**Background**

Tunnel search teams have to enter underground works that may hold toxic gas or radiation, and where neither satellite positioning nor radio reaches. They need a remotely driven tracked robot that goes in first, maps the works, looks for both hazards and keeps its radio link open behind it. Ten robots are needed a year.

**Goals**

- Map walls, roof and floor while driving.
- Detect chemical agents and gamma radiation, and send day and thermal pictures in the dark.
- Carry at least two radio relays and set them down on command, standing upright.
- Carry 10 kg of extra equipment on deck.
- Reach 1.2 m/s on level ground.
- Climb a 30° slope steadily and a 35° flight of stairs, with the payload.
- Descend that slope with a full battery.
- Turn on the spot on concrete.
- Free itself when its belly is hung up on rubble.
- Run for two hours on level ground. The battery is changed in the field without tools.

**Constraints**

- Width at most 800 mm and height at most 1.1 m in use; length at most 1.6 m for transport.
- Mass at most 100 kg without payload.
- At least 75 mm clear under the belly.
- Mud, dust and 150 mm of standing water. The robot goes from a vehicle at 25 °C into galleries at 0 °C within minutes.
- An outside stop button takes power from everything that drives the robot; computer and radio stay on.
- It charges from the teams' charger for 48 V batteries.
- It uses the teams' laser scanner: 103 mm across, 72 mm high, 1/4-20 thread in the middle of its base, and a view 15° to each side of its mid-plane.
- The relays use the teams' radio: 130 x 76 x 54 mm, two M3 threads 60 mm apart in its base.

The designer's answer:

**What the galleries ask of it**

My mass budget is 80 kg, but a count of the pieces comes to just under 92 kg. I size the drives for 92 + 10 kg of payload, about 1,000 N. I take rolling resistance as a tenth of the load on the ground.

- Slope, 30°: 500 + 87 = 587 N of pull.
- Stairs, 35°: 574 + 82 = 656 N, for the length of a flight.
- Belly hung up: the whole weight has to be lifted.
- A stone under one track: half the weight, 500 N, on one spot.

**Long on stairs, short in a turn**

1. *Two main tracks, and a tracked flipper at each corner.* Stairs want a long footprint. The axles stand 722 mm apart and each flipper's tip wheel meets the floor up to 386 mm beyond its axle, so 1.49 m can bear. One fixed track of that length would be 1.63 m long, over the transport limit. It would not turn either: at a friction of 0.6, 0.6 x 1,000 N x 1.49 m / 4 = 224 N m, which over a 448 mm track spacing needs 73 N m a side. The drive peaks at 70.

2. *Small rollers carry the lower run.* Fourteen 32 mm rollers a side hold the belt below the big pulleys, so the flipper hubs hang 18 mm clear of the floor. The main tracks then bear over 514 mm, and a turn takes about 25 N m a side. The stone's 500 N bends a roller's hollow 15 mm axle to about 50 MPa at mid-belt and 120 at the belt's outer edge, little for 7075; the bracket's welds are still to be worked out.

3. *Four flippers, not two.* With two, the far end of the belly stays on the rubble.

**Two motions through one axle**

4. *The flipper shaft runs inside the track's hollow axle.* A motor in the flipper would need cables across a joint that turns 180° each way. Here the motors, brakes and encoders of all tracks and flippers stay in the hull. The outer axle bearing is centred 2 mm from the main belt's middle. Belt tension (1 kN) and a flipper's share of the weight (250 N, 88 mm outboard) load it with under 2 kN; a 45 mm bearing of this section takes about 10 kN at rest.

5. *Track drive.* The slope needs 587 N x 0.147 m / 2 = 43 N m a side, the stairs 48. A 500 W gearmotor gives 23 N m; a 30:60 gear pair doubles that to 46, and I rate it at 44 after losses. At 90 rpm the belt runs at 1.39 m/s.

6. *Flipper drive.* When four tips lift the robot, each carries 250 N at 386 mm: 97 N m. The track's gearmotor and gears would give only 46. A 1.25 N m torque motor with a 120:1 strain wave reducer gives 1.25 x 120 x 0.7 = 105 N m, rated at 100. Its 1.3 N m brake holds 156 N m without power.

7. *A slip clutch guards the reducer.* A tolerance ring slips at 225 to 275 N m, above the drive's 195 peak and below the reducer's momentary 395. Past it, 275 N m puts about 210 MPa of shear in the shaft's 19 mm hexagon (5.3 T/d³), so the shaft is case-hardened 16MnCr5. Four hardened 4 mm dowels on a 44 mm circle carry the torque into the arm, at 3.1 kN each. A thin rod from the shaft to the encoder keeps the true angle after a slip.

**Belts that shed mud**

8. Rubber belts are moulded over endless cord plies and driven by lugs inside. The lug pockets go right through the pulley rims, so the lugs push mud through, and it leaves by windows in the webs. Each front axle housing slides 6 mm each way; a jack screw draws the main belt to 500 N, which stretches it 0.25 %, about 3 mm of housing travel.

**A dry hull under a body that lifts off**

9. *Two boxes.* The hull holds drives, battery and power electronics, and is sealed. The body holds computer, radio and detectors, and is cooled by fans. One sealed box would have to shed the computer's heat through its walls, and would keep the air from the gas detector. Instead two toggle latches free the body; it slides back 22 mm and lifts off. The battery hangs below by four thumb screws.

10. *The hull breathes.* Cooling by 25 K would put 25/298 x 101 = 8.5 kPa on the seals, so a membrane vent sits high in a bulkhead, under the body.

11. *Energy.* The pack holds 48 V x 20 Ah = 960 Wh and charges through a socket in the deck. The 12 V units draw 152 W. Down 30° at 1 m/s the drives return about 300 W (413 N x 1 m/s x 0.7); with a full pack, two brake choppers behind finned wall areas burn 150 W and the other loads take the rest.

**Seeing the roof**

12. One level scanner sees only 0.4 m up and down a wall 1.5 m away. Two more lie on their sides on shoulder posts and sweep upright planes along the robot, with the roof above and the floor ahead. The nose scanner dips 14°.

**Leaving a relay**

13. Two relays hang in sloping chambers with open floors. A servo draws a pin back 10 mm and the relay drops plumb. Sliding out along the 29° slope would stop wherever mud raised friction above 0.55. The tub is low and wide, with a soft foam sole.

**Wires and the stop**

14. All leads between hull and body pass one 48-contact dock that mates as the body slides home. The driver pods stay shut; their plugs are reached from inside the hull. One contact of the stop button opens the contactor and drops the brakes, the other works the drivers' safe torque off. The 12 V supply stays live.

**Making ten a year**

- Walls, hull lids and most body panels: milled 6061, mostly pocketed to skins of 1.5 or 2 mm.
- Belly pan, pod covers, tail cover and rack floor: 5052 sheet, laser cut, folded where needed.
- Flipper arms and frames: milled 7075. Hollow axles: turned 7075.
- Gears and clutch hubs: 42CrMo4.
- Pulleys, nose and relay shells: printed PA12, whose ribs and closed boxes need no mould.
- Rollers: turned acetal. Belts: moulded, with lugs and cleats in one piece.
- Bought: motors, reducers, bearings, seals, battery, sensors, latches.

**Assembly and service**

1. Join pan, handle, walls and bulkheads, with the closed driver pods already on the walls.
2. Build each corner (axle, clutch, reducer, motor, encoder) on the bench and slide it in from outside. It comes out the same way.
3. Fit the hatch with its electronics, then gearmotors, plugs, lids and battery.
4. Build the body on the bench, lower it, slide it forward and latch it. Push the relays up into the rack.
5. Fit pulleys with slack belts, then rollers and guides; fit the flippers; tension the belts.

**Check against the brief**

- Width: met, 724 mm over the flipper screws. Height: met, 797 mm on the tracks, at the masts and the side scanners' plates, and 1,095 mm while the robot stands up on its flippers, which adds up to 298 mm with their frames slid out the full 3 mm to tension the belts. This is why the masts are only 220 mm long: at 345 mm they would stand 120 mm too high (922 + 298 - 1,100). What the short masts cost in radio range is to be tested.
- Transport length: met, 1.38 m with flippers upright and handle level.
- Mass: met on the count, 92 kg, though over my own budget; to be weighed.
- Belly clearance: met, 86 mm under the skid plate. Outside the belly, in the gap to each track, the roller bracket hangs at 48 mm, and its beam, at the belt's edge, at 16 mm.
- Speed: met, 1.39 m/s. Payload: met for the drives, 10 kg is in every sum; the deck and its four M3 threads for it are to be tested.
- Slope: to be tested; 43 of the rated 44 N m is a thin margin. If the drives run hot, the gear pair must change, for which 1.39 m/s leaves 16%. Grip is as thin: 30° needs a friction of 0.58, of my assumed 0.6; if the tracks slip, the cleats must change. Stairs: 48 N m is within the peak; to be tested.
- Turning: met with flippers raised, 25 N m and 7 more for rolling resistance, of 44; at a friction of 1 it takes 50, within the peak of 70.
- Freeing itself: to be tested. 97 N m is within the rated 100 only if the four tips share the load; an uneven lift draws on the 195 N m peak.
- Descent with a full battery: to be tested; at 1 m/s the choppers have to shed 150 W through the hull's walls. On long slopes the computer slows the robot to 0.5 m/s, where the drives return 145 W (413 N x 0.5 m/s x 0.7) and the 12 V units, at 152 W, take it all.
- Run time: about 3 h at 1 m/s (960 Wh / (152 W + 100 W / 0.7)); to be tested.
- Battery change: met, no tools, but the body comes off first.
- Mapping, detectors, cameras and lamps: fitted; coverage to be tested, as the upper walls are seen only from a distance.
- Relays: two carried. Standing upright is to be tested on clear floor, and missed on rubble: one that falls there stays down. A question to the buyer: is it enough if relays are dropped only where the cameras have shown clear floor? If not, a way to right a fallen relay has to be worked out; the model has none.
- Water, mud and cold: to be tested. Dust: missed; the body is only screened by mesh at its fans, which lets dust in: it needs finer filters, or units sealed against dust, before release.
- Stop button: met, its contactor feeds all six drivers, and the 12 V converter branches off before it.
- Scanner: met, 103 x 72 mm seats with 1/4-20 screws, whose plates leave 32° each side of the mid-plane, for 15°. Relay radio: met, the tub takes 130 x 76 x 54 mm on two M3 screws 60 mm apart.
- 48 V charger: not shown. The pack is 48 V, charged through a 15 A fuse; the charger's plug, voltage and current are to be asked of the buyer.
- Other weak spots: two flippers on one side collide if both fold inward, so the controller lets only one of them point inward at a time. The printed pulleys' strength is to be tested.

The buyer's answers about the relays and the charger are needed before release.

design.py (build123d, millimetres) builds the pieces and their assembly, and ends with product, the parts list, where each made piece names the folder of its shop programs. Its other words: bodies: what moves as one, the first standing still; joins: how the copies of a body hold; joints: a tree, each at 0 in the pose drawn; stops: copies that meet at the end of a range; couples: gears, screws, belts and cables; rolls: how it runs on the floor; cables: drawn only; order: each copy with the way it comes from, and how far; show: about six seconds of the product at work; along: threaded on before the wire is fixed; yearly: how many are made in a year; spec: the ratings, loads, sizes and flows of such a product; drives: what moves each axis; tools: tool points with their payload. Part 1 of 6:

FILE: design.py
import math
from contextlib import contextmanager

from build123d import *

# x points forward, y to the left. On the axles, s is the distance outward from the robot's middle plane.

# ---- Running gear
AXLE_X, AXLE_Z = 361, 175
FRONT_ANGLE, REAR_ANGLE = 8.5, 123.5  # the flippers, up from straight ahead
ARM = 400  # from a flipper's pivot to its tip wheel
PULLEY_R, TIP_R, ROLLER_R = 145, 58, 16
POCKETS, MAIN_PHASE = 39, 0.9  # lug pockets round a pulley; the main pulley's first one lies this many degrees off a bolt
MAIN_S, MAIN_W, MAIN_LUGS = 224, 84, 100
FLIP_S, FLIP_W, FLIP_LUGS = 314, 50, 62
BAND, CORD, CLEAT_H, RIB_H = 4, 2, 8, 2  # the belts' band, the height of their cords in it, their cleats and ribs
PLY_T, PLY_EDGE, NOSE_W = 1, 4, 1.2  # the ply of cords, its rubber margin, and the grooves left by the ridges on which it lay in the mould
LUG_W, LUG_H, LUG_WAY = 14, 6, 16  # drive lugs inside the belts, and the way that wheels and rails leave them
ROLLER_Z = ROLLER_R + BAND + CLEAT_H
ROLLER_X = [-257, *[38 * (k - 5.5) for k in range(12)], 257]
ROLLER_S, ROLLER_PIN, ROLLER_COLLAR, ROLLER_BEARING_S = 198, 65, 1.6, (0, 59.8)  # a roller's axle and its two 6802 bearings, from the collar
MAIN_WHEELS = [(AXLE_X, AXLE_Z, PULLEY_R), (-AXLE_X, AXLE_Z, PULLEY_R), (ROLLER_X[0], ROLLER_Z, ROLLER_R), (ROLLER_X[-1], ROLLER_Z, ROLLER_R)]
FLIP_WHEELS = [(0, 0, PULLEY_R), (ARM, 0, TIP_R)]
MAIN_RIBS, FLIP_RIBS = [15 * (k - 2.5) for k in range(6)], (-20.5, -8, 8, 20.5)
TAPER = math.degrees(math.asin((PULLEY_R - TIP_R) / ARM))  # of a flipper's straight runs

# ---- Hull
HALF, WALL, SKIN = 166, 8, 2
INNER = HALF - WALL
STERN_X, STEP_X, BAY_X, BOW_X = -442, 46, 470, 500
FLOOR_Z, LID_Z, BAY_Z, BOW_TOP = 92, 305, 386, 290
LID_SEAT, BAY_SEAT = LID_Z - WALL, BAY_Z - WALL  # the tops of the walls, on which the two lids lie
BELLY = [(STERN_X, LID_SEAT), (STERN_X, 136), (-403, FLOOR_Z), (424, FLOOR_Z), (BOW_X, 205), (BOW_X, 257), (BAY_X, BOW_TOP)]  # stern and floor
PAN = [*BELLY, (BAY_X, BOW_TOP + 16)]  # its end laps up the front plate
LAP_SCREWS = [(y, BOW_TOP + 10) for y in range(-140, 141, 70)]
SHEET, BEND_R = 2, 3
BULKHEAD_X = -206
SILL, SILL_SCREWS = 10, [(y, LID_SEAT - 5) for y in range(-105, 106, 70)]  # a square bar under each end of the rear lid
REAR_OPENING, BAY_OPENING = (STERN_X + SILL, STEP_X - SILL, -INNER, INNER), (STEP_X + WALL, BAY_X - WALL, -INNER, INNER)
LID_STRIP, LID_GROOVE, LID_STRIP_OUT, LID_STRIP_R = (3, 2), (3.4, 1.45), 1.1, 1.4  # a lid's foam strip runs so far outside its opening, and is squeezed 28%
LID_SCREW_OUT, LID_SINK, LID_END_Y, LID_RIM, LID_LEAD_IN = 5, 3.3, (-50, 50), 3, 2  # its screws stand outside the strip, sunk under the body
REAR_LID_X, BAY_LID_X = range(-420, 21, 110), (70, 170, 283, 370, 450)
BULKHEAD_Z, STEP_Z, FRONT_PLATE_Z = (150, 270), (150, 270, 345), (308, 352)
WALL_SCREWS = [*[(BULKHEAD_X + WALL / 2, z) for z in BULKHEAD_Z], *[(STEP_X + WALL / 2, z) for z in STEP_Z], *[(BAY_X - WALL / 2, z) for z in FRONT_PLATE_Z]]
CHIN = (Vector(*BELLY[4]) - Vector(*BELLY[3])).normalized()
PAN_SCREWS = [((STERN_X, 270), (-1, 0)), ((STERN_X, 150), (-1, 0)), *[((k * x, FLOOR_Z), (0, -1)) for x in (47, 140, 260, AXLE_X) for k in (-1, 1)],
              (((BELLY[3][0] + BOW_X) / 2, (FLOOR_Z + BELLY[4][1]) / 2), (CHIN.Y, -CHIN.X)), ((BOW_X, 231), (1, 0))]  # place and outward way
HATCH, HATCH_RIM, HATCH_T, HATCH_Z = (-248, 288, -140, 140), 17.5, 4, FLOOR_Z - SHEET  # the opening in the belly, and its cover
HATCH_RISE, HATCH_RIB, HATCH_RIB_X, HATCH_RIB_Y = 8, 3, [*range(-191, 75, 53), 143, 212], range(-84, 85, 56)  # its ribs stand up through the opening
HATCH_SCREWS = [(x, y) for x in range(-260, 301, 80) for y in range(-152, 153, 76) if abs(y) > HATCH[3] or not HATCH[0] < x < HATCH[1]]
CORD_D, CORD_OUT, CORD_GROOVE = 2.5, 4, (3.4, 1.95)  # sealing cords, squeezed 22%
WALL_POCKETS = [(-428, -214, 254, 287), (-178, -72, 128, 287), (-54, 42, 128, 287), (72, 178, 128, 332), (192, 278, 200, 286), (192, 256, 128, 195), (282, 456, 260, 286), (384, 456, 292, 354),
                (-254, -214, 106, 250), (-282, -240, 142, 208), (444, 486, 196, 256), (208, 278, 106, 123), (-196, -160, 212, 287), (-196, -149, 108, 190), (56, 188, 212, 258), (56, 131, 108, 190),
                (-131, -72, 108, 140), (-38, 38, 108, 140), (149, 188, 108, 190), (58, 143, 280, 356)]
WALL_FINS, WALL_FIN_PITCH, WALL_FIN_T, WALL_FIN_DEEP = (214, 374, 292, 351), 11, 2.8, 4.5  # slanted fins in each wall, between latch and gauge
CHOPPER_AT = (294, 321)  # a brake chopper lies behind them
GROOVE_Z, GROOVE_W, GROOVE_DEEP = 365, 7, 3  # takes the tongues of the body rail
TONGUE_X, TONGUE_L, BODY_SLIDE = (130, 255, 355), 18, 22  # the body slides so far back, and its tongues lift out through notches
STUD_Y, STUD_D = (-136, 136), 10  # two studs hold its foot down
BODY_PLAY = 0.6  # between body and hull: at each rail, round each tongue and stud, and under the studs' heads
SHELF_Z, SHELF_T, SHELF_HALF, SHELF_S, BACK_T, BEAM_W, BEAM_R = 48, 3, 270, 262, 3, 15, ROLLER_R - 4
RIB_X, RIB_T = [93 * k for k in range(-2, 3)], 6
BRACKET_SCREWS, BAY_SCREWS = [(x + k * 11, 100) for x in RIB_X for k in (-1, 1)], [((a + b) / 2, 120) for a, b in zip(RIB_X, RIB_X[1:])]
POD_Z, POD_TOP, POD_S, POD_HALF, POD_NOSE = 190, 228, 252, 206, 130
POD_PLAN = [(-POD_HALF, 0), (POD_HALF, 0), (POD_HALF, 14), (POD_NOSE, POD_S - HALF), (-POD_NOSE, POD_S - HALF), (-POD_HALF, 14)]
POD_ROOM, POD_SCREW_X, POD_SCREW_Z = 23, (-186, -63, 63, 186), 201
POD_COVER_SCREWS = [*[(x, 4) for x in (-165, -40, 40, 165)], *[(x, POD_S - HALF - 3) for x in (-120, 0, 120)]]
FIN_Y, FIN_GAP = [11.5 + 10.5 * k for k in range(7)], 7
DRIVER_X, DRIVER_Y, DRIVER, DRIVER_SCREWS = (-88, 0, 88), 37, (70, 42, 18), [(-39.5, -12), (39.5, 12)]
DRIVER_BOSS, DRIVER_EAR, DRIVER_PLUG, DRAIN_X = 6, 3, (24, 16, 28), (-44, 44)
PORT_Z, PORT, PLUG_S = POD_Z + 12.5, (28, 19), HALF + DRIVER_Y - DRIVER[1] / 2 - 6
CABLE_PORTS = [(x, PORT_Z) for x in DRIVER_X]  # each driver's plug goes through one of these from the hull
CARRIER_X, CARRIER_Z, CARRIER_T = (-63, 63), 268, 8
RAIL_L, RAIL_W, RAIL_H, RAIL_GAP, RAIL_WAY, RAIL_SCREWS, RAIL_AT = 272, 42, 13.7, 0.3, 7, (-60, 60), 206  # belt guide rails
CARRIER_TOP = AXLE_Z + PULLEY_R - RAIL_GAP - RAIL_H
HANDLE_X, HANDLE_Z, HANDLE_REACH, HANDLE_HALF, LUG_Y, LUG_T, LUG_SCREWS = 524, 240, 58, 107, 91, 20, (-14, 0)
LINK_W, LINK_T, HANDLE_SWING = 12, 3, (-60, 90)  # up and down
LATCH_X, LATCH_Z, LATCH_SCREWS, LATCH_HOOK, CATCH_BACK, CATCH_SCREWS = 142, 345, (11, 36), 25, 9.5, (-7, 7)  # toggle latch 75 x 25 and its catch plate
CATCH_X = LATCH_X - LATCH_HOOK - CATCH_BACK
GAUGE_AT, GAUGE, GAUGE_WINDOW, GAUGE_BUSH = (418, 324), (48, 42, 8), (32, 17, 1), 16  # on the right wall
FRONT_SOCKETS, DRIVE_CAMERA = [(-130, 330), (-84, 330)], (0, 335)

# ---- Axle, all
BEARING_S = (172, 220)
SEAT = {4: 3.98, 24: 23.99, 32: 31.96, 65: 64.99, 68: 67.99}  # the bores in aluminium into which dowels and bearings of these sizes are pressed; K7 for ball bearings
JOURNAL = {12: 12.005, 45: 45.01, 50: 50.01}  # and the k5 shafts onto which they are pressed
END_FLOAT = 0.2  # between a pair of bearings and the shoulders of their housing
AXLE_END, AXLE_FLANGE, AXLE_FACE, AXLE_TIP = 142, 244, 252, 322
FLANGE_T, PILOT_D, SEAL_S, WAIST_S = 6, 128, 234, (188, 216)  # of an axle housing
FLANGES = {-1: (172, 154, 154, 70), 1: (190, 166, 162, 74)}  # rear and front: diameter, length, height, and the bolts' height over the axle
FLANGE_BOLTS = {end: [(x, k * flange[3]) for x in (-36, -12, 12, 36) for k in (-1, 1)] for end, flange in FLANGES.items()}
FLANGE_CORD, FLANGE_CORD_R = (-69.5, 69.5, -63.5, 63.5), 28  # a front flange slides on a cord in the wall
TAKE_UP, FRAME_TAKE_UP = 6, 3  # a front housing, and a flipper's frame, slide so far each way to tension their belts
JACK_X, JACK_BLOCK, JACK_SCREWS, JACK_L = 265, (12, 44, 10), (-14, 14), 30
HUB_PCD, HUB_BOLTS, HUB_SPLIT, HUB_FACE, DISC_T = 66, 5, 289, 318, 1.2
HUB_D, SLEEVE_D, SLEEVE_WALL, WEB_T = 86, 10, 1.5, 1.7
RIM_T, RIM_DEEP, WEB_S = 3, 7, (300, 329)  # a flipper pulley's rim at its edges and at its pockets, and where a web meets each of its two lands
WEB_RIBS, WEB_RIB_T, WEB_HOLE, WEB_PCD = POCKETS // 3, 1.3, 26, 188  # its ribs, each of which ends between two pockets, and the windows in its inboard web that let powder and mud out
DRUM_R, DRUM_T, EDGE_LAND, MID_LAND, MID_DEEP = 139, 1.8, 5, 24, 20  # a main pulley's rim: its three lands, and the two rings under the middle one
MAIN_WEBS, MAIN_SPOKES, MAIN_SPOKE_T, MAIN_WINDOW, MAIN_WINDOW_PCD = (3.2, 1.7), 10, 1.6, 28, 188  # its webs, measured along the axle, its ribs, and the windows that let the mud out
NUT_W, AXLE_KEY_S = 10, 162
MODULE, GEAR_TEETH, PINION_TEETH, BACKLASH = 2, 60, 30, 0.1
GEAR_CENTRES, GEAR_S = MODULE * (GEAR_TEETH + PINION_TEETH) / 2, (144, 156)
MOTOR_S, MOUNT_T, MOTOR_PCD, MOUNT_DOWELS = 126, 7, 52, [(0, -45), (0, 45)]  # the dowels fix the gears' centres
MOTOR_GAP, DOWEL_PROUD = 4, 3  # they stand less far out of the wall than the two gearmotors stand apart
MOUNT_SCREWS = [(x, y) for x in (-8, 8) for _, y in MOUNT_DOWELS]
MOTOR_SOCKETS = [(36, 45, 7), (18, 30, 3), (7, 30, 3)]  # power, brake and encoder: s, radius, and the lead's diameter
PINION_S, MOTOR_TIP, PINION_KEY = 130, 151, 20
GEAR_KEYWAY, PINION_KEYWAY = (8, 25.8), (5, 9.3)  # DIN 6885: width, and floor from the axis
WASHER_T, NEEDLE_S = 1.9, (143, 297)
CUP_S, SLIP_W, HEAD_FLOOR, HEAD_BACK = 122.5, 16, 136, 140  # the floor of the clutch cup, its ring, and the pivot shaft's head inside that
SLIP_S = CUP_S + 0.1

# ---- Flipper drive, all
FLEX_S, SPLINE_S, SPLINE_W, WAVE_S = 114, 92, 10, 77  # output face, seat and width of the circular spline, end of the wave generator
SPLINE_D, SPLINE_PCD, SPLINE_SCREWS, FLEX_PCD, FLEX_BOSS, CLAMP_T, SHIM_T = 85, 75, 12, 30, 3, 2, 0.1
CASE_D, CASE_PCD, CASE_S, PLATE_S, CUP_FLANGE, MOTOR_END = 103, 94, 74, 70, 64, 28
STATOR_S, STATOR_D, STACK = 44, 70, 18
ROTOR_BEARING_S, HUB_BEARING_S = (29.5, 68), CUP_S - 7
LEG_D, LEG_PCD, LEG_S, CASE_SQUARE = 154, 141, 139, 112
BRAKE_S, BRAKE_PCD, ENCODER_S, LEAD_R, ROTOR_KEY_S = 13, 48, 3, 31, 84
SENSE_ROD, ROTOR_END, GUIDE_SPIGOT = (ENCODER_S + 3, HEAD_FLOOR + 10), BRAKE_S + 4, 12

# ---- Flipper
ARM_S, ARM_FACE, ARM_HUB, ARM_FLOOR, FRAME_T = 342, 356, 335, 2, 12
CHORD_T, CHORD_END = 16, 330  # up to the tip wheel, the frame's root and chords are thicker, on their inboard side
ARC_R, FRAME_RIBS = (152, 170), (246, 308)
ARM_SCREWS = [(161 * math.cos(math.radians(a)), 161 * math.sin(math.radians(a))) for a in (-27, -9, 9, 27)]
BOSS_S, BOSS_SEAT, BOSS_FACE, BOSS_D, BOSS_PCD, HEX = 324, 351, 355.5, 60, 44, 19
DOWEL_L, DOWEL_SINK = 16, 0.2  # four hardened dowels carry the torque from boss to arm, and reach through the boss's flange
TIP_W, TIP_SINK, TIP_SPOKES = 15, 3.5, 18
TIP_HUB_D, TIP_BEARING_S, TIP_CAP_D = 30, 9, 35.5  # the inner faces of the tip's two bearings lie so far from its middle
TIP_CAP_S = LUG_WAY / 2 + TIP_W - TIP_SINK
TIP_LIP, TIP_LIP_D, TIP_COVER_D, TIP_PEGS = 2.5, 24, 38, [(-15.5, 0), (15.5, 0)]  # a wheel's lip lies between its cap and its cover, and two pegs key it

# ---- Body
PANEL, DECK_T, DECK_SLOPE, DECK_Z = 6, 4, 8.5, 612  # the deck's top stands at DECK_Z over x = 0
BODY_IN = HALF - PANEL
TAIL_X, SEAM_X, BODY_X = -430, -228, 384
TAIL_ROOF = [(SEAM_X - 0.5, 575), (-268, 575), (TAIL_X, 483)]
TAIL_FLOOR_Z, TAIL_FLOOR_X, APRON_X, TAIL_WALL_Z, TAIL_WALL_TOP = 391, (-411, -358, -307, -253), -242, (420, 462), 480
APRON_SCREWS, TAIL_GLANDS = (-120, 0, 120), [(-385, -100), (-385, 100)]
BARS = {"foot": (SEAM_X, LID_Z + 4), "Radiation detector": (SEAM_X, 531), "Gas detector": (-110, 485.5), "Power module": (STEP_X, 604), "Dock plug": (30, 330),
        "rear shelf": (STEP_X, 489), "front shelf": (163, 489), "Network switch": (163, 620)}  # cross bars between the side panels, by what they carry
BAR_W, BAR_H, BAR_PITCH, BAR_HOLES, BAR_SEAT = 20, 8, 11, (-70, 70), 1
STUD_NECK, STUD_H = BAR_H + BODY_PLAY, 12.5
MID_DECK, FRONT_DECK, BRIDGE, STRIP_T = (-230.3, 46), (47, 296), (297, 387.5), 1.25  # along the slope; the seams' strips are squeezed 20%
MID_DECK_X, FRONT_DECK_X, BRIDGE_X = (-212, -135, -75, -10, 30), (62, 135, 210, 280), (305, 380)
COVER_X, COVER_SLOPE_SCREWS = -238, (50, 160)
BODY_RAIL_X, BODY_RAIL_Z, BODY_RAIL_T = (115, 226, 343), 393, 6
FRONT_WALL_Z, FRONT_WALL_TOP = (420, 540, 640), 663
VENT, VENT_X, VENT_Z, GRILLE_D, FAN_PITCH, FAN_T = (-203, 19, 332, 480), (-136, -48), 391, 82, 71.5, 25
VENT_SCREWS = [*[(x, 470) for x in (-190, -125, -59, 6)], *[(x, z) for x in (-190, 6) for z in (420, 345)]]
STOP_AT, SERVICE_AT = (-295, 516), (-322, 442)
MAST_X, MAST_Y, STUB_Y, MAST_H, STUB_H = -248, (-144, 144), (-76.5, -25.5, 25.5, 76.5), 220, 114  # the masts end level with the side lidars' plates
WELL, WELL_DEEP = (-213, -67, 75), 34
WELL_SCREWS = [*[(WELL[0] - 10, y) for y in (-52, 0, 52)], *[(x, side * (WELL[2] + 10)) for x in (-120, -76) for side in (-1, 1)]]
MID_DECK_PLUGS, FRONT_DECK_PLUGS = [(WELL[0] - 8, y) for y in (-102, 102)], [(54, y) for y in (-60, 60)]  # screws that fill the threads for a payload
TOGGLE_AT, WELL_SOCKETS = (-166, 22), [(-124, -8), (-124, 48)]
WELL_DRAIN, DRAIN_GLAND = (WELL[0] + 7, -WELL[2] - 15, DECK_T - WELL_DEEP + 2), (-268, -122)  # the ends of its drain hose
DISC_X, PEDESTAL, PEDESTAL_TOP, DISC_PCD, PEDESTAL_SCREWS = 98, (90, 76), 637, 62, [(74, -26), (74, 26)]
POST, POST_DEEP, POST_TOP, SEAT_TOP, POST_SCREWS = (300, 386), 73, 662, 686, [(x, z) for x in (306, 364) for z in (480, 640)]
LIDAR_D, LIDAR_H, LIDAR_X, LIDAR_Z, CHEEK_T, CHEEK_SCREWS, CHEEK_DROP = 103, 72, 339, 742, 5, (-21, 0, 21), 65
POST_ROW = (485, 537, 589, 641)  # screws down a post's rear rim and its bevel, and one under the guard, fill the threads for a side payload
POST_FACE_SCREWS = [*[(POST[0] + 5.5, z) for z in POST_ROW], (LIDAR_X, 657)]
LIDAR_WINDOW, LIDAR_PINS = (14, 56), [(-44.45, 0), (44.45, 0)]  # the pin holes in its base lie 3.5 inches apart
BUSH_D, NOSE_BUSH = 16, (430, 76)  # the holes for the lidars' leads pass an M12 plug
VISOR_AT, VISOR_DIP, VISOR_T, VISOR_CAP, VISOR_SCREWS, VISOR_SCREW_Z = (452, 649), 14, 12, 22, (-110, 0, 110), 658.5
NOSE_X, NOSE_CORNER, NOSE_HALF, NOSE_RIDGE, NOSE_Z, NOSE_EAVE, NOSE_TOP, NOSE_WALL = 486, 444, 163, 92, BAY_Z + 0.3, 465, 508, 3
NOSE_SCREWS = [(y * k, z) for y, z in ((152, 400), (76, 497)) for k in (-1, 1)]
NOSE_LID_T, NOSE_LID_SCREWS = 1.5, [(395, -10), (468, -10), (436, -72), (395, -72)]
LAMP_Z, LAMP_D, LAMP_FOOT_X, LAMP_PCD = 432, 54, 409, 28
NOSE_CAMERAS, CAMERA_D, CAMERA_Z, CAMERA_EARS, CAMERA_SEAT = (-40, 30), (40, 28), 456, 26, 12  # thermal and day camera
NOSE_LIDAR_DROP, NOSE_PLINTH = VISOR_CAP + 2 + LIDAR_H, (420, 477, 31, 10)  # the step in front of the lidar's pedestal

# ---- Relay rack; u runs up its slope, v square to that
RACK_AT, RACK_SLOPE, RELAY_Y, RELAY_W, RACK_T = (-570, 425), 29, 87, 104, 6
RACK_TOP, RACK_FLOOR, RELAY_U, RELAY_TOP = -7, -122, (-115, 72), 42
RACK_Y = [side * (RELAY_Y + k * (RELAY_W / 2 + 1 + RACK_T / 2)) for side in (-1, 1) for k in (-1, 1)]
RACK_SCREW_Z, RACK_RAIL_U, RACK_FLOOR_U = (412, 460), (-70, 90), (-50, 50)
RAIL_LIP_U, RACK_NOTCH_U = 20, 50  # the rails overhang the relays from here on; the floor is open under them up to here
RACK_PAN = [(-72, RACK_FLOOR), (RELAY_U[1], RACK_FLOOR), (RELAY_U[1], RACK_FLOOR + 20)]
GUIDE_AT, GUIDE_PITCH, GUIDE_GROOVE = (-32, -62), 43, (7.8, 3.5)  # two screw heads, plumb over each other, run in a groove in each side of a relay
RELAY_FOOT, SOLE_T, SOLE_W, FOOT_R = -72, 8, 12, 4
PIN_AT, PIN_STROKE, SERVO_H, SERVO_SCREWS = (-10, -62), 10, 24, (-14, 14)
WHIP_U, WHIP_Y, RELAY_WALL = -48, (-33, 33), 2.5
RELAY_RIM, RELAY_SWITCH_Y, RELAY_CHARGE_Y, WHIP_BENDS = RACK_TOP - 0.5, 11, -9, (5, 21)
RELAY_RADIO, RADIO_U, RADIO_SCREWS = (130, 76, 54), sum(RELAY_U) / 2, (-30, 30)  # it lies flat on the tub's floor
RELAY_SCREWS, RELAY_DROP = [(RADIO_U + u, y) for u in (-72, 72) for y in (-18, 18)], 295

# ---- Bought units inside: length, width and height, place, and screws in their undersides
TRAY, DAMPER_H = (64, 287, 120), 15
TRAY_Z = HATCH_Z + HATCH_RISE + DAMPER_H
DAMPERS = [(x, y) for x in (74, 280) for y in (-84, 84)]
BOARD, BOARD_AT, BOARD_SCREWS, BOARD_LIFT = (110, 76), (222, 0), [(x, y) for x in (-50, 50) for y in (-33, 33)], 10
PLUGS = {"contactor": (-36, -28), "right drivers": (-18, -28), "supply": (0, -28), "stop button": (18, -28), "right latch": (36, -28),
         "inertial unit": (-36, 28), "left drivers": (-18, 28), "computer": (9, 28), "left latch": (36, 28)}  # on the motion board
UNITS = {"Fuse holder": ((70, 30, 32), (112, -30)), "Contactor": ((62, 46, 60), (112, -92)), "Bus block": ((70, 34, 30), (112, 28)), "Inertial unit": ((46, 46, 22), (112, 92)),
         "Converter 24 V": ((100, 56, 26), (218, -88)), "Converter 12 V": ((100, 56, 26), (218, 88)), "Mesh radio": ((110, 140, 38), (-325, 0)), "Computer": ((137, 160, 62), (104.5, 0)),
         "Brake chopper": ((90, 46, 25), CHOPPER_AT), "Media converter": ((90, 46, 25), (0, 262)), "Lidar interface": ((44, 70, 24), (0, 565))}  # these three on walls
IN_LINE, INTERFACE_Y = {"Brake chopper": (33, 0), "Lidar interface": (0, 25)}, (-100, 0, 100)  # these have their screws on their middle line
HUNG = {"Gas detector": (84, 160, 86), "Radiation detector": (56, 160, 64), "Network switch": (100, 160, 28), "Power module": (70, 160, 30)}  # each under its cross bar
TRAY_UNITS = ("Fuse holder", "Contactor", "Bus block", "Inertial unit", "Converter 24 V", "Converter 12 V")
BATTERY, BATTERY_H, BATTERY_NOSE, BATTERY_LID, BATTERY_LID_T = (-186, 4, -88, 88), 190, 24, (-196, 38, -111, 111), 4  # it hangs in the rear lid by its own flange
BATTERY_HOLE = (BATTERY[0] - 1, BATTERY[1] + BATTERY_NOSE + 1, BATTERY[2] - 1, BATTERY[3] + 1)
BATTERY_SCREW_X = (-150, -20)
BATTERY_SCREWS = [(x, y) for x in BATTERY_SCREW_X for y in (-100, 100)]
SOCKET, SOCKET_TOP, BLADE, BLADE_X, PAD_T = (38, 60, 30), 234, (12, 44, 14), 18, 4  # its nose plugs into a socket on a pad of the step bulkhead
SOCKET_SCREWS = [(y, SOCKET_TOP - SOCKET[2] / 2) for y in (-20, 20)]
DOCK_Z, DOCK_SHELL, DOCK_FACE, DOCK_BACK = 347, (64, 26), STEP_X + 16, 16  # one connector joins the body's wiring to the hull's as it slides home
DOCK_SCREWS = [(y, DOCK_Z) for y in (-38, 38)]
DOCK = {name: (10 * (k % 6) - 25, DOCK_Z + 6 - 12 * (k // 6)) for k, name in enumerate(("tether", "tether supply", "camera", "camera supply", "computer", "12 V",
                                                                                       "charge plus", "charge minus", "stop button", "right latch", "main switch", "left latch"))}
BREATHER_AT, BREATHER_D, STEP_SKIN = (125, 350), 12, 1.5  # the hull breathes into the body through the step bulkhead's skin, clear of the battery's way out

PITCH = {3: 0.5, 4: 0.7, 5: 0.8, 6: 1, 8: 1.25}
CLEAR = {3: 3.4, 4: 4.5, 5: 5.5, 6: 6.6, 8: 9}
PILOT = {2.9: 2.3, 3.9: 3.1}  # for thread-forming screws
DOWN, UP = (Align.CENTER, Align.CENTER, Align.MAX), (Align.CENTER, Align.CENTER, Align.MIN)
X, Y, Z = Vector(1, 0, 0), Vector(0, 1, 0), Vector(0, 0, 1)

# ---- Turned profiles: (diameter, height) or (diameter, height, chamfer)
AXLE_HOUSINGS = {end: [(SEAT[68], HALF, 0.5), (PILOT_D - 6, HALF), (PILOT_D - 6, HALF - 4, 0.3), (PILOT_D - 0.05, HALF - 4, 0.5), (PILOT_D - 0.05, HALF), (flange[0], HALF, 0.3),
                       (flange[0], HALF + FLANGE_T, 0.5), (76, HALF + FLANGE_T), (76, WAIST_S[0]), (70, WAIST_S[0]), (70, WAIST_S[1]), (76, WAIST_S[1]), (76, SEAL_S + 9, 0.5),
                       (SEAT[68], SEAL_S + 9, 0.8), (SEAT[68], BEARING_S[1]), (63, BEARING_S[1]),
                       (63, BEARING_S[0] + 12 + END_FLOAT), (SEAT[68], BEARING_S[0] + 12 + END_FLOAT)] for end, flange in FLANGES.items()}
HOLLOW_AXLE = [(SEAT[32], AXLE_END, 0.5), (44.96, AXLE_END, 1), (44.96, BEARING_S[0] - 0.5), (JOURNAL[45], BEARING_S[0]), (JOURNAL[45], BEARING_S[1] + 12), (52, BEARING_S[1] + 12, 0.8),
               (52, AXLE_FLANGE), (82, AXLE_FLANGE, 0.5), (82, AXLE_FACE, 0.5), (38, AXLE_FACE), (38, AXLE_TIP, 0.5), (SEAT[32], AXLE_TIP, 0.5), (SEAT[32], NEEDLE_S[1]), (30.5, NEEDLE_S[1]),
               (30.5, NEEDLE_S[0] + 20), (SEAT[32], NEEDLE_S[0] + 20)]
PIVOT_SHAFT = [(32, SLIP_S, 0.5), (40, SLIP_S, 0.5), (40, SLIP_S + SLIP_W), (41.8, SLIP_S + SLIP_W), (41.8, HEAD_BACK, 0.3), (25, HEAD_BACK), (25, BOSS_S, 0.8), (21.4, BOSS_S),
               (21.4, BOSS_FACE - 0.5, 0.8), (0, BOSS_FACE - 0.5), (0, BOSS_S - 9), (19, BOSS_S - 9), (19, HEAD_FLOOR, 0.5), (32, HEAD_FLOOR)]
BEARING_SPACER = [(45.1, 0, 0.3), (49, 0, 0.3), (49, BEARING_S[1] - BEARING_S[0] - 12, 0.3), (45.1, BEARING_S[1] - BEARING_S[0] - 12, 0.3)]
AXLE_COLLAR = [(45.1, 0, 0.3), (53, 0, 0.3), (53, BEARING_S[0] - AXLE_END - NUT_W, 0.3), (45.1, BEARING_S[0] - AXLE_END - NUT_W, 0.3)]
GEAR_BLANK = [(104, GEAR_S[0], 0.5), (MODULE * (GEAR_TEETH + 2), GEAR_S[0]), (MODULE * (GEAR_TEETH + 2), GEAR_S[1]), (59, GEAR_S[1]), (59, BEARING_S[0] - 2), (54, BEARING_S[0] - 2),
              (54, BEARING_S[0]), (45, BEARING_S[0], 0.5), (45, AXLE_END + NUT_W, 0.5), (104, AXLE_END + NUT_W)]
PINION_BLANK = [(14.02, PINION_S, 0.5), (28, PINION_S, 0.5), (28, GEAR_S[0] - 1), (MODULE * (PINION_TEETH + 2), GEAR_S[0] - 1), (MODULE * (PINION_TEETH + 2), GEAR_S[1] + 1),
                (47, GEAR_S[1] + 1, 0.5), (47, MOTOR_TIP + 0.2), (14.02, MOTOR_TIP + 0.2)]
GEAR_CASE = [(SPLINE_D, CASE_S, 0.5), (CASE_D, CASE_S, 0.5), (CASE_D, SPLINE_S + 3), (84, SPLINE_S + 3), (84, SPLINE_S + 12), (73, SPLINE_S + 12), (73, LEG_S - 5), (LEG_D, LEG_S - 5),
             (LEG_D, HALF, 0.5), (PILOT_D, HALF), (PILOT_D, LEG_S), (66, LEG_S, 0.5), (66, CUP_S + 2), (SEAT[65], CUP_S + 1), (SEAT[65], HUB_BEARING_S), (61, HUB_BEARING_S),
             (61, FLEX_S - 1), (66, FLEX_S - 1), (66, SPLINE_S), (SPLINE_D, SPLINE_S)]
BEARING_PLATE = [(SEAT[24], ROTOR_BEARING_S[1], 0.3), (STATOR_D, ROTOR_BEARING_S[1], 0.5), (STATOR_D, PLATE_S), (CASE_D, PLATE_S, 0.3), (CASE_D, CASE_S, 0.3), (SPLINE_D - 0.03, CASE_S),
                 (SPLINE_D - 0.03, CASE_S + 2, 0.5), (21, CASE_S + 2), (21, ROTOR_BEARING_S[1] + 6), (SEAT[24], ROTOR_BEARING_S[1] + 6)]
MOTOR_CUP = [(21, MOTOR_END), (76, MOTOR_END, 0.5), (76, CUP_FLANGE), (CASE_D, CUP_FLANGE, 0.5), (CASE_D, PLATE_S, 0.3), (STATOR_D + 0.05, PLATE_S, 0.5), (STATOR_D + 0.05, STATOR_S),
             (68.6, STATOR_S), (68.6, ROTOR_BEARING_S[0] + 6), (24.04, ROTOR_BEARING_S[0] + 6, 0.3), (24.04, ROTOR_BEARING_S[0] - 0.3), (21, ROTOR_BEARING_S[0] - 0.3)]
ROTOR_SHAFT = [(4, ROTOR_END), (9.98, ROTOR_END, 0.5), (9.98, MOTOR_END - 1), (JOURNAL[12], MOTOR_END - 1, 0.3), (JOURNAL[12], ROTOR_BEARING_S[0] + 6), (15.5, ROTOR_BEARING_S[0] + 6), (15.5, STATOR_S - 4),
               (43, STATOR_S - 4), (43, STATOR_S - 2), (39.96, STATOR_S - 2), (39.96, STATOR_S + STACK + 2, 0.5), (15.5, STATOR_S + STACK + 2), (15.5, ROTOR_BEARING_S[1]),
               (JOURNAL[12], ROTOR_BEARING_S[1]), (JOURNAL[12], WAVE_S), (10.97, WAVE_S), (10.97, SPLINE_S - 2), (9.96, SPLINE_S - 2), (9.96, SPLINE_S + 6, 0.5), (4, SPLINE_S + 6)]
CLUTCH_HUB = [(16, FLEX_S - FLEX_BOSS), (19.99, FLEX_S - FLEX_BOSS, 0.5), (19.99, FLEX_S + SHIM_T), (JOURNAL[50], FLEX_S + SHIM_T, 0.5), (JOURNAL[50], CUP_S), (54, CUP_S), (54, CUP_S + 2), (50, CUP_S + 2),
              (50, HEAD_BACK - 0.5, 0.5), (42, HEAD_BACK - 0.5, 0.6), (42, CUP_S), (16, CUP_S)]
ROD_PLUG = [(3.04, 0), (18.96, 0, 0.3), (18.96, 10, 0.5), (3.04, 10)]
GUIDE_BORE = 3.1  # pressed into the brake, it closes to 3.05
ROD_GUIDE = [(GUIDE_BORE, BRAKE_S - 1.5), (GUIDE_SPIGOT - 0.02, BRAKE_S - 1.5, 0.3), (GUIDE_SPIGOT - 0.02, BRAKE_S), (18.09, BRAKE_S), (18.09, ROTOR_END - 0.5, 0.3), (GUIDE_BORE, ROTOR_END - 0.5)]
BOSS = [(18.5, BOSS_S), (33.97, BOSS_S, 0.8), (33.97, BOSS_SEAT), (BOSS_D, BOSS_SEAT, 0.3), (BOSS_D, BOSS_FACE, 0.6), (18.5, BOSS_FACE)]
TIP_AXLE = [(0, 0.2 - TIP_CAP_S), (11.98, 0.2 - TIP_CAP_S, 0.5), (11.98, TIP_CAP_S - 0.2, 0.5), (0, TIP_CAP_S - 0.2)]
TIP_COVER = [(0, 0), (TIP_LIP_D, 0, 0.3), (TIP_LIP_D, TIP_LIP), (TIP_COVER_D, TIP_LIP), (TIP_COVER_D, 2 * TIP_LIP, 0.8), (0, 2 * TIP_LIP)]
TIP_END, TIP_SHOULDER = TIP_BEARING_S + 6, TIP_BEARING_S - END_FLOAT / 2
TIP_HUB = [(SEAT[24], -TIP_END, 0.3), (TIP_HUB_D + 0.03, -TIP_END, 0.5), (TIP_HUB_D + 0.03, FRAME_T / 2), (34, FRAME_T / 2), (34, LUG_WAY / 2), (TIP_HUB_D, LUG_WAY / 2), (TIP_HUB_D, TIP_END, 0.5),
           (SEAT[24], TIP_END, 0.3), (SEAT[24], TIP_SHOULDER), (21, TIP_SHOULDER), (21, -TIP_SHOULDER), (SEAT[24], -TIP_SHOULDER)]
TIP_SPACER = [(12.1, -TIP_BEARING_S), (15, -TIP_BEARING_S), (15, TIP_BEARING_S), (12.1, TIP_BEARING_S)]
TIP_CAP = [(12.05, TIP_END + 1), (TIP_HUB_D + 1.5, TIP_END + 1), (TIP_HUB_D + 1.5, LUG_WAY / 2 + 0.5), (TIP_CAP_D, LUG_WAY / 2 + 0.5), (TIP_CAP_D, TIP_CAP_S, 0.3), (12.05, TIP_CAP_S)]
ROLLER_LENGTH = MAIN_S + MAIN_W / 2 - ROLLER_S
ROLLER_WAIST = (MAIN_S - ROLLER_S - LUG_WAY / 2, MAIN_S - ROLLER_S + LUG_WAY / 2)
ROLLER = [(23.92, 0, 0.3), (2 * ROLLER_R, 0, 1), (2 * ROLLER_R, ROLLER_WAIST[0]), (19, ROLLER_WAIST[0]), (19, ROLLER_WAIST[1]), (2 * ROLLER_R, ROLLER_WAIST[1]), (2 * ROLLER_R, ROLLER_LENGTH, 1),
          (23.92, ROLLER_LENGTH, 0.5), (23.92, ROLLER_BEARING_S[1]), (21.6, ROLLER_BEARING_S[1]), (21.6, ROLLER_WAIST[1] + 4), (15.5, ROLLER_WAIST[1] + 4), (15.5, ROLLER_WAIST[0] - 4),
          (21.6, ROLLER_WAIST[0] - 4), (21.6, 5), (23.92, 5)]
ROLLER_AXLE = [(9, -ROLLER_COLLAR - BEAM_W), (15.03, -ROLLER_COLLAR - BEAM_W, 0.5), (15.03, -ROLLER_COLLAR), (18, -ROLLER_COLLAR), (18, 0), (14.99, 0), (14.99, ROLLER_PIN, 0.3), (0, ROLLER_PIN),
               (0, ROLLER_PIN - 20), (9, ROLLER_PIN - 20)]
BODY_STUD = [(CLEAR[4], 0), (STUD_D, 0), (STUD_D, STUD_NECK), (16, STUD_NECK), (19, STUD_NECK + 1), (19, STUD_H, 0.3), (CLEAR[4], STUD_H)]
CARRIER_POST = [(6.6, 0), (18, 0, 0.5), (18, MAIN_S - CARRIER_T / 2 - HALF, 0.5), (6.6, MAIN_S - CARRIER_T / 2 - HALF)]
DISC_RISE, DISC_HOLE, DISC_R = 19.5, 46, PULLEY_R - 1
DISC_LINE = [(DISC_HOLE / 2, 0), (52, 0), (62, DISC_RISE), (DISC_R, DISC_RISE)]  # the face of the dished disc that lies on the pulley


# ---------------------------------------------------------------- Helpers

def cosd(a):
    return math.cos(math.radians(a))


def sind(a):
    return math.sin(math.radians(a))


def ring(d, count, start=0):
    """Points on a bolt circle."""
    return [(d / 2 * cosd(start + 360 * k / count), d / 2 * sind(start + 360 * k / count)) for k in range(count)]


def toward(point, way):
    """A place whose z points along way."""
    return Location(Plane(point, z_dir=way))


def on_face(points, z, way=1):
    """Places on the level z that look up (1) or down (-1)."""
    return [toward((x, y, z), Z * way) for x, y in points]


def drill(places, d, depth):
    with Locations(*places):
        Cylinder(d / 2, depth, align=DOWN, mode=Mode.SUBTRACT)


def tap(places, m, depth):
    """Blind threads; the core hole goes three pitches deeper."""
    drill(places, m, depth)
    drill(places, m - PITCH[m], depth + 3 * PITCH[m])


def countersink(places, m, depth):
    """Clearance holes for ISO 10642 heads."""
    drill(places, CLEAR[m], depth)
    with Locations(*places):
        Cone(0.5 * m, 1.12 * m, 0.62 * m, align=DOWN, mode=Mode.SUBTRACT)


def broken(profile):
    """The (radius, height) corners of a turned profile, with its chamfers."""
    corners, out = [Vector(p[0] / 2, p[1]) for p in profile], []
    for k, p in enumerate(profile):
        ends = [corners[k] + (corners[(k + j) % len(profile)] - corners[k]).normalized() * p[2] for j in (-1, 1)] if len(p) > 2 else [corners[k]]
        out += [(e.X, e.Y) for e in ends]
    return out


def half_section(profile):
    return Face(Wire.make_polygon([(r, 0, z) for r, z in broken(profile)]))


def clip(points, a, b, gap):
    """What is left of a convex outline more than gap to the left of the line from a to b."""
    length = math.dist(a, b)
    left = [((b[0] - a[0]) * (y - a[1]) - (b[1] - a[1]) * (x - a[0])) / length - gap for x, y in points]
    out = []
    for p, q, u, v in zip(points, points[1:] + points[:1], left, left[1:] + left[:1]):
        if u >= 0:
            out.append(p)
        if u * v < 0:
            out.append((p[0] + (q[0] - p[0]) * u / (u - v), p[1] + (q[1] - p[1]) * u / (u - v)))
    return out


def inset(points, gap):
    """A convex, anticlockwise outline, made smaller all round."""
    out = list(points)
    for a, b in zip(points, [*points[1:], points[0]]):
        out = clip(out, a, b, gap) if math.dist(a, b) > 0.01 else out
    return out


def box(x0, x1, y0, y1):
    return [(x0, y0), (x1, y0), (x1, y1), (x0, y1)]


def cells(outline, ribs=(), rib=4, r=4.5):
    """The pockets, with round corners, that ribs (point, angle) leave of a convex outline."""
    fields = [list(outline)]
    for (x, y), angle in ribs:
        a, b = (x, y), (x + cosd(angle), y + sind(angle))
        fields = [part for field in fields for part in (clip(field, a, b, rib / 2), clip(field, b, a, rib / 2)) if len(part) > 2]
    cores = [core for field in fields if len(core := inset(field, r)) > 2 and max(math.dist(core[0], p) for p in core) > 4]
    return [Face(Wire.make_polygon(core).offset_2d(r)) for core in cores]


def scallops(x0, x1, screws, half, ribs=()):
    """Pockets that narrow a plate's two side rims between the screws in its edges."""
    stops = [x0 - 7, *[x for x in screws if x0 < x < x1], x1 + 7]
    return [face for a, b in zip(stops, stops[1:]) if b - a > 30 for side in (-1, 1) for face in cells(box(a + 7, b - 7, *sorted((side * (half - 30), side * (half - 5)))), ribs, 4, 6)]


def grown(opening, out, r=6):
    """An opening with corners of radius r, grown by out."""
    x0, x1, y0, y1 = opening
    return cells(box(x0 - out, x1 + out, y0 - out, y1 + out), r=r + out)[0]


def round_opening(opening, r, out, wide):
    """A band whose middle runs out outside an opening."""
    return (grown(opening, out + wide / 2, r) - grown(opening, out - wide / 2, r)).faces()


def cord_groove(opening, z, r=6):
    wide, deep = CORD_GROOVE
    pocket(round_opening(opening, r, CORD_OUT, wide), z, deep)


def pocket(faces, z, depth):
    """Sinks flat outlines from the level z: down if depth is positive, else up."""
    extrude([Pos(0, 0, z) * face for face in faces], amount=abs(depth), dir=(0, 0, -math.copysign(1, depth)), mode=Mode.SUBTRACT)


def shifted(line, t):
    """An open line of corners, moved t to its right."""
    ways = [(Vector(*b) - Vector(*a)).normalized() for a, b in zip(line, line[1:])]
    normals = [Vector(w.Y, -w.X) for w in ways]
    moves = [(m + n) * (t / (1 + m.dot(n))) for m, n in zip([normals[0], *normals], [*normals, normals[-1]])]
    return [(p[0] + move.X, p[1] + move.Y) for p, move in zip(line, moves)]


def bent_section(line, t, r):
    """The section of a sheet whose left face follows line."""
    other = shifted(line, t)
    with BuildSketch(Plane.XZ) as section:
        Polygon(*line, *other[::-1], align=None)
        for a, b, c, twin in zip(line, line[1:], line[2:], other[1:]):
            to_left = (b[0] - a[0]) * (c[1] - b[1]) > (b[1] - a[1]) * (c[0] - b[0])
            for corner, radius in zip((b, twin), (r, r + t) if to_left else (r + t, r)):
                fillet([v for v in section.vertices() if math.dist((v.X, v.Y), corner) < 0.01], radius)
    return section.sketch


def wraps(wheels):
    """For each wheel (x, y, r) inside a belt, anticlockwise: the angles at which the belt meets and leaves it."""
    leave = [math.degrees(math.atan2(b[1] - a[1], b[0] - a[0]) - math.acos((a[2] - b[2]) / math.dist(a[:2], b[:2]))) for a, b in zip(wheels, wheels[1:] + wheels[:1])]
    return [(meet, meet + (off - meet) % 360) for meet, off in zip(leave[-1:] + leave[:-1], leave)]


def belt_line(wheels, out):
    """The closed line that runs round the wheels, out above their rims."""
    spots = [[(x + (r + out) * cosd(a), y + (r + out) * sind(a)) for a in (meet, (meet + leave) / 2, leave)] for (x, y, r), (meet, leave) in zip(wheels, wraps(wheels))]
    return Wire([edge for arc, after in zip(spots, spots[1:] + spots[:1]) for edge in (Edge.make_three_point_arc(*arc), Edge.make_line(arc[2], after[0]))])


def belt_stations(wheels, count, first):
    """Evenly spaced places on the belt's inner face, x pointing outward; the first lies a length first past the start of the first wheel."""
    runs = []
    for (x, y, r), (meet, leave), after in zip(wheels, wraps(wheels), wheels[1:] + wheels[:1]):
        runs.append(((r + CORD) * math.radians(leave - meet), x, y, r, meet, True))
        runs.append((math.sqrt(math.dist((x, y), after[:2]) ** 2 - (r - after[2]) ** 2), x, y, r, leave, False))
    total, out = sum(run[0] for run in runs), []
    for k in range(count):
        along = (first + k * total / count) % total
        for length, x, y, r, angle, curved in runs:
            if along <= length:
                out.append(Pos(x, y) * Rot(0, 0, angle + curved * math.degrees(along / (r + CORD))) * Pos(r, 0 if curved else along))
                break
            along -= length
    return out


def gear_outline(teeth):
    """Involute teeth, 20 degrees, with a tooth on +x."""
    pitch_r = MODULE * teeth / 2
    base, root, tip = pitch_r * cosd(20), pitch_r - 1.25 * MODULE, pitch_r + MODULE
    involute = lambda r: math.tan(a := math.acos(min(base / r, 1))) - a
    half = lambda r: (math.pi * MODULE / 2 - BACKLASH) / (2 * pitch_r) + involute(pitch_r) - involute(r)
    spot = lambda r, k, side: (r * math.cos(a := 2 * math.pi * k / teeth + side * half(r)), r * math.sin(a))
    start, edges = max(base, root), []
    for k in range(teeth):
        for side in (-1, 1):
            edges.append(Edge.make_three_point_arc(*[spot(r, k, side) for r in (start, (2 * start + tip) / 3, tip)]))
            if start > root:
                edges.append(Edge.make_line(spot(root, k, side), spot(start, k, side)))
        edges += [Edge.make_line(spot(tip, k, -1), spot(tip, k, 1)), Edge.make_line(spot(root, k, 1), spot(root, k + 1, -1))]
    return Face(Wire(edges))

def under_deck(x):
    return DECK_Z - DECK_T / cosd(DECK_SLOPE) + x * math.tan(math.radians(DECK_SLOPE))


def unit_screws(name, placed=True):
    """The screws under a bought unit: four for the computer, else two."""
    if name in HUNG:
        return [(0, y) for y in BAR_HOLES]
    (length, width, _), (x, y) = UNITS[name]
    if name in IN_LINE:
        return [(x * placed + k * IN_LINE[name][0], y * placed + k * IN_LINE[name][1]) for k in (-1, 1)]
    signs = [(-1, -1), (1, 1), (1, -1), (-1, 1)][:4 if name == "Computer" else 2]
    return [(x * placed + i * (length / 2 - 10), y * placed + j * (width / 2 - 10)) for i, j in signs]


def lid_screws(opening, along):
    """Down both sides of a lid's opening, and across its ends."""
    x0, x1, _, half = opening
    return [*[(x, side * (half + LID_SCREW_OUT)) for x in along for side in (-1, 1)], *[(x, y) for x in (x0 - LID_SCREW_OUT, x1 + LID_SCREW_OUT) for y in LID_END_Y]]


def lid_taps(spots, seat):
    """Blind threads for a lid's screws, in the top edge of a wall; spots are (place along the wall, height in the plate)."""
    tap([toward((u, seat, z), Y) for u, z in spots], 3, 6.5)


def side_taps(spots, half, m=4, depth=10):
    """Threads in both side edges of a plate that lies between the walls; spots are (x, height in the plate)."""
    tap([toward((x, side * half, z), Y * side) for x, z in spots for side in (-1, 1)], m, depth)


DECK = Pos(0, 0, DECK_Z) * Rot(0, -DECK_SLOPE, 0) * Pos(0, 0, -DECK_T)  # on the decks' underside
VISOR = Pos(VISOR_AT[0], 0, VISOR_AT[1]) * Rot(0, VISOR_DIP, 0)
RACK = Pos(RACK_AT[0], 0, RACK_AT[1]) * Rot(0, -RACK_SLOPE, 0)
ROOF_SLOPE = math.degrees(math.atan2(NOSE_TOP - NOSE_EAVE, NOSE_HALF - NOSE_RIDGE))
CORNER_TURN = math.degrees(math.atan2(NOSE_X - NOSE_CORNER, NOSE_HALF - NOSE_RIDGE))
LAMP_X, LAMP_Y = (NOSE_X + NOSE_CORNER) / 2, (NOSE_HALF + NOSE_RIDGE) / 2
LAMP_FACE = toward((0, 0, 0), (cosd(CORNER_TURN), -sind(CORNER_TURN), 0))
LAMP_SCREWS = [(LAMP_FOOT_X + x, LAMP_Z + z) for x, z in ring(LAMP_PCD, 4)]
POST_FOOT = toward((0, 474, POST_DEEP), (0, -1, 1))
POST_BEVEL = toward((POST[1] - 18, 0, POST_DEEP), (cosd(55), 0, sind(55)))
POST_BEVEL_SCREWS = [toward((POST[1] - 18 + 13 * sind(55), z, POST_DEEP - 13 * cosd(55)), (cosd(55), 0, sind(55))) for z in POST_ROW]
MAIN_STATIONS = belt_stations(MAIN_WHEELS, MAIN_LUGS, (PULLEY_R + CORD) * math.radians(wraps(MAIN_WHEELS)[0][1] - wraps(MAIN_WHEELS)[0][0]) + AXLE_X)
FLIP_STATIONS = belt_stations(FLIP_WHEELS, FLIP_LUGS, (PULLEY_R + CORD) * math.radians(90 + TAPER))
TAIL_WAY = (Vector(*TAIL_ROOF[2]) - Vector(*TAIL_ROOF[1])).normalized()
COVER_SCREWS = [((COVER_X, TAIL_ROOF[0][1]), (0, 1)), *[((TAIL_ROOF[1][0] + TAIL_WAY.X * d, TAIL_ROOF[1][1] + TAIL_WAY.Y * d), (TAIL_WAY.Y, -TAIL_WAY.X)) for d in COVER_SLOPE_SCREWS]]
BAR_SCREWS = [(x + k * BAR_PITCH / 2, z) for x, z in BARS.values() for k in (-1, 1)]
FAN_SCREWS = [(x + i * FAN_PITCH / 2, VENT_Z + j * FAN_PITCH / 2) for x in VENT_X for i in (-1, 1) for j in (-1, 1)]
TAIL_SCREWS = [*[(x, TAIL_FLOOR_Z + WALL / 2) for x in TAIL_FLOOR_X], *[(TAIL_X + WALL / 2, z) for z in TAIL_WALL_Z]]
SIDE_SEAMS = [(x, z, under_deck(x - 1)) for x, z in ((SEAM_X + 0.5, LID_Z), (STEP_X - 1, LID_Z))]  # the mid side's two edges, from foot to top
GUIDE_HEADS = [(GUIDE_AT[0] + k * GUIDE_PITCH * sind(RACK_SLOPE), GUIDE_AT[1] + k * GUIDE_PITCH * cosd(RACK_SLOPE)) for k in (0, 1)]
RAIL_PLACES = [Rot(0, 0, -side * TAPER) * Pos(RAIL_AT, side * (PULLEY_R - RAIL_GAP - RAIL_H), 0) * Rot(-90 * side, 0, 0) for side in (-1, 1)]


def roof(side):
    """On the nose's roof slope: x forward, y across the slope, z outward."""
    return Pos(0, side * NOSE_RIDGE, NOSE_TOP) * Rot(-side * ROOF_SLOPE, 0, 0)


def on_rack(x, z):
    """A point of the robot's side view, as (u, v)."""
    p = (RACK.inverse() * Pos(x, 0, z)).position
    return p.X, p.Z


# ---------------------------------------------------------------- Hull
# Side plates lie with the robot's side view as their x and y, and their outer face up.

def hull_side(gauge):
    chopper_screws = unit_screws("Brake chopper")
    with BuildPart() as side:
        with BuildSketch() as plan:
            Polygon(*BELLY, (BAY_X, BAY_SEAT), (STEP_X, BAY_SEAT), (STEP_X, LID_SEAT), align=None)
            fillet([v for v in plan.vertices() if v.Y < BOW_TOP], BEND_R + 0.2)
            fillet([v for v in plan.vertices() if (v.X, v.Y) in ((BAY_X, BOW_TOP), (STEP_X, LID_SEAT))], BEND_R + SHEET - 0.2)
        extrude(amount=WALL)
        pocket([face for field in WALL_POCKETS for face in cells(box(*field))], 0, 1.5 - WALL)
        pocket(cells(box(*WALL_FINS), [((CHOPPER_AT[0] + WALL_FIN_PITCH * (k + 0.5), CHOPPER_AT[1]), 45) for k in range(-10, 10)], WALL_FIN_T, 2.2), WALL, WALL_FIN_DEEP)
        drill(on_face(chopper_screws, WALL), 8.4, WALL_FIN_DEEP)
        drill(on_face(chopper_screws, WALL), CLEAR[4], WALL)
        with BuildSketch():  # a corner unit comes out whole through each of these
            with Locations((-AXLE_X, AXLE_Z)):
                Circle(PILOT_D / 2)
                RectangleRounded(CASE_SQUARE + 2, CASE_SQUARE + 2, 6)
            with Locations((AXLE_X, AXLE_Z)):
                SlotCenterToCenter(2 * TAKE_UP, PILOT_D)
                RectangleRounded(CASE_SQUARE + 2 + 2 * TAKE_UP, CASE_SQUARE + 2, 6)
            with Locations(*CABLE_PORTS):
                RectangleRounded(*PORT, 4.5)
        extrude(amount=WALL, mode=Mode.SUBTRACT)
        with Locations(((STEP_X + BAY_X) / 2 - 25, GROOVE_Z, WALL)):
            Box(BAY_X - STEP_X - 50, GROOVE_W, GROOVE_DEEP, align=DOWN, mode=Mode.SUBTRACT)
        with BuildSketch(Plane.XY.offset(WALL)):
            with Locations((BAY_X - 50, GROOVE_Z)):
                Circle(GROOVE_W / 2)
            with Locations(*[(x - BODY_SLIDE, BAY_Z) for x in TONGUE_X]):
                Rectangle(TONGUE_L + 4, 2 * (BAY_Z - GROOVE_Z))
        extrude(amount=-GROOVE_DEEP, mode=Mode.SUBTRACT)
        pocket([Pos(AXLE_X, AXLE_Z) * face for face in round_opening(FLANGE_CORD, FLANGE_CORD_R, CORD_OUT, CORD_GROOVE[0])], WALL, CORD_GROOVE[1])
        drill(on_face([(end * AXLE_X + u, AXLE_Z + v) for end, bolts in FLANGE_BOLTS.items() for u, v in bolts], WALL), 5, WALL)
        for along, seat in ((REAR_LID_X, LID_SEAT), (BAY_LID_X, BAY_SEAT)):
            lid_taps([(x, LID_SCREW_OUT) for x in along], seat)
        drill(on_face([(JACK_X, AXLE_Z + v) for v in JACK_SCREWS], WALL), 5, WALL)
        drill(on_face([(GEAR_CENTRES - AXLE_X + u, AXLE_Z + v) for u, v in MOUNT_SCREWS], WALL), CLEAR[5], WALL)
        drill(on_face([(GEAR_CENTRES - AXLE_X + u, AXLE_Z + v) for u, v in MOUNT_DOWELS], WALL), SEAT[4], WALL)
        drill(on_face([*WALL_SCREWS, *[(x, POD_SCREW_Z) for x in POD_SCREW_X]], WALL), CLEAR[4], WALL)
        drill(on_face(BRACKET_SCREWS + BAY_SCREWS, WALL), 5, WALL)
        drill(on_face([(x, CARRIER_Z) for x in CARRIER_X], WALL), 6, WALL)
        drill(on_face([(LATCH_X + x, LATCH_Z) for x in LATCH_SCREWS], WALL), 4, WALL)
        tap([toward((*spot, WALL / 2), (*way, 0)) for spot, way in PAN_SCREWS], 4, 10)
        if gauge:
            drill(on_face([GAUGE_AT], WALL), GAUGE_BUSH + 0.2, WALL)
    return side.part


def make_hull_side_right():
    return hull_side(True)


def mirrored(part):
    with BuildPart() as other:
        add(part)
        mirror(about=Plane.YZ, mode=Mode.REPLACE)
    return other.part


def make_hull_side_left():
    return mirrored(hull_side(False))


def make_belly_pan():
    with BuildPart() as pan:
        extrude(bent_section(PAN, SHEET, BEND_R), amount=HALF, both=True)
        drill([toward((x + u * SHEET, side * (HALF - WALL / 2), z + v * SHEET), (u, 0, v)) for (x, z), (u, v) in PAN_SCREWS for side in (-1, 1)], CLEAR[4], SHEET)
        pocket([grown(HATCH, 0)], FLOOR_Z, SHEET)
        drill(on_face(HATCH_SCREWS, FLOOR_Z), 5.4, SHEET)  # for self-clinching nuts M4
        drill([toward((BAY_X, y, z), -X) for y, z in LAP_SCREWS], CLEAR[3], SHEET)
        drill([toward((STERN_X, y, z), X) for y, z in SILL_SCREWS], CLEAR[3], SHEET)
        drill([toward((BOW_X, side * LUG_Y, HANDLE_Z + z), -X) for side in (-1, 1) for z in LUG_SCREWS], CLEAR[5], SHEET)
    return pan.part


def make_belly_hatch():
    """The skid plate: smooth below, and a grid of ribs above, which bear on the bulkheads. No hole goes through inside its cord"""
    x0, x1, y0, y1 = HATCH
    ribs = [*[((x, 0), 90) for x in HATCH_RIB_X], *[((0, y), 0) for y in HATCH_RIB_Y]]
    with BuildPart() as hatch:
        extrude(cells(box(x0 - HATCH_RIM, x1 + HATCH_RIM, y0 - HATCH_RIM, y1 + HATCH_RIM), r=5.5), amount=HATCH_T, dir=-Z)
        extrude(grown(HATCH, -0.5), amount=HATCH_RISE, dir=Z)
        pocket(cells(box(x0 + HATCH_RIB, x1 - 14, y0 + HATCH_RIB, y1 - HATCH_RIB), ribs, HATCH_RIB, 6.5), HATCH_RISE, HATCH_RISE + HATCH_T - SKIN)
        cord_groove(HATCH, 0)
        countersink(on_face(HATCH_SCREWS, -HATCH_T, -1), 4, HATCH_T)
        tap(on_face(DAMPERS, HATCH_RISE), 4, 7)
    return hatch.part


def make_jack_block():
    """Its screw pushes a front axle housing forward"""
    long, _, high = JACK_BLOCK
    with BuildPart() as block:
        Box(*JACK_BLOCK, align=UP)
        drill(on_face([(0, v) for v in JACK_SCREWS], high), CLEAR[5], high)
        drill([toward((long / 2, 0, high / 2), X)], 5, long)
    return block.part


def make_latch_pad():
    """Brings the toggle latch level with its catch plate"""
    with BuildPart() as pad:
        with BuildSketch() as plan:
            Polygon(*box(-6, LATCH_SCREWS[1] + 7, -8, 8), align=None)
            fillet(plan.vertices(), 4)
        extrude(amount=BODY_RAIL_T)
        drill(on_face([(x, 0) for x in LATCH_SCREWS], BODY_RAIL_T), CLEAR[4], BODY_RAIL_T)
    return pad.part
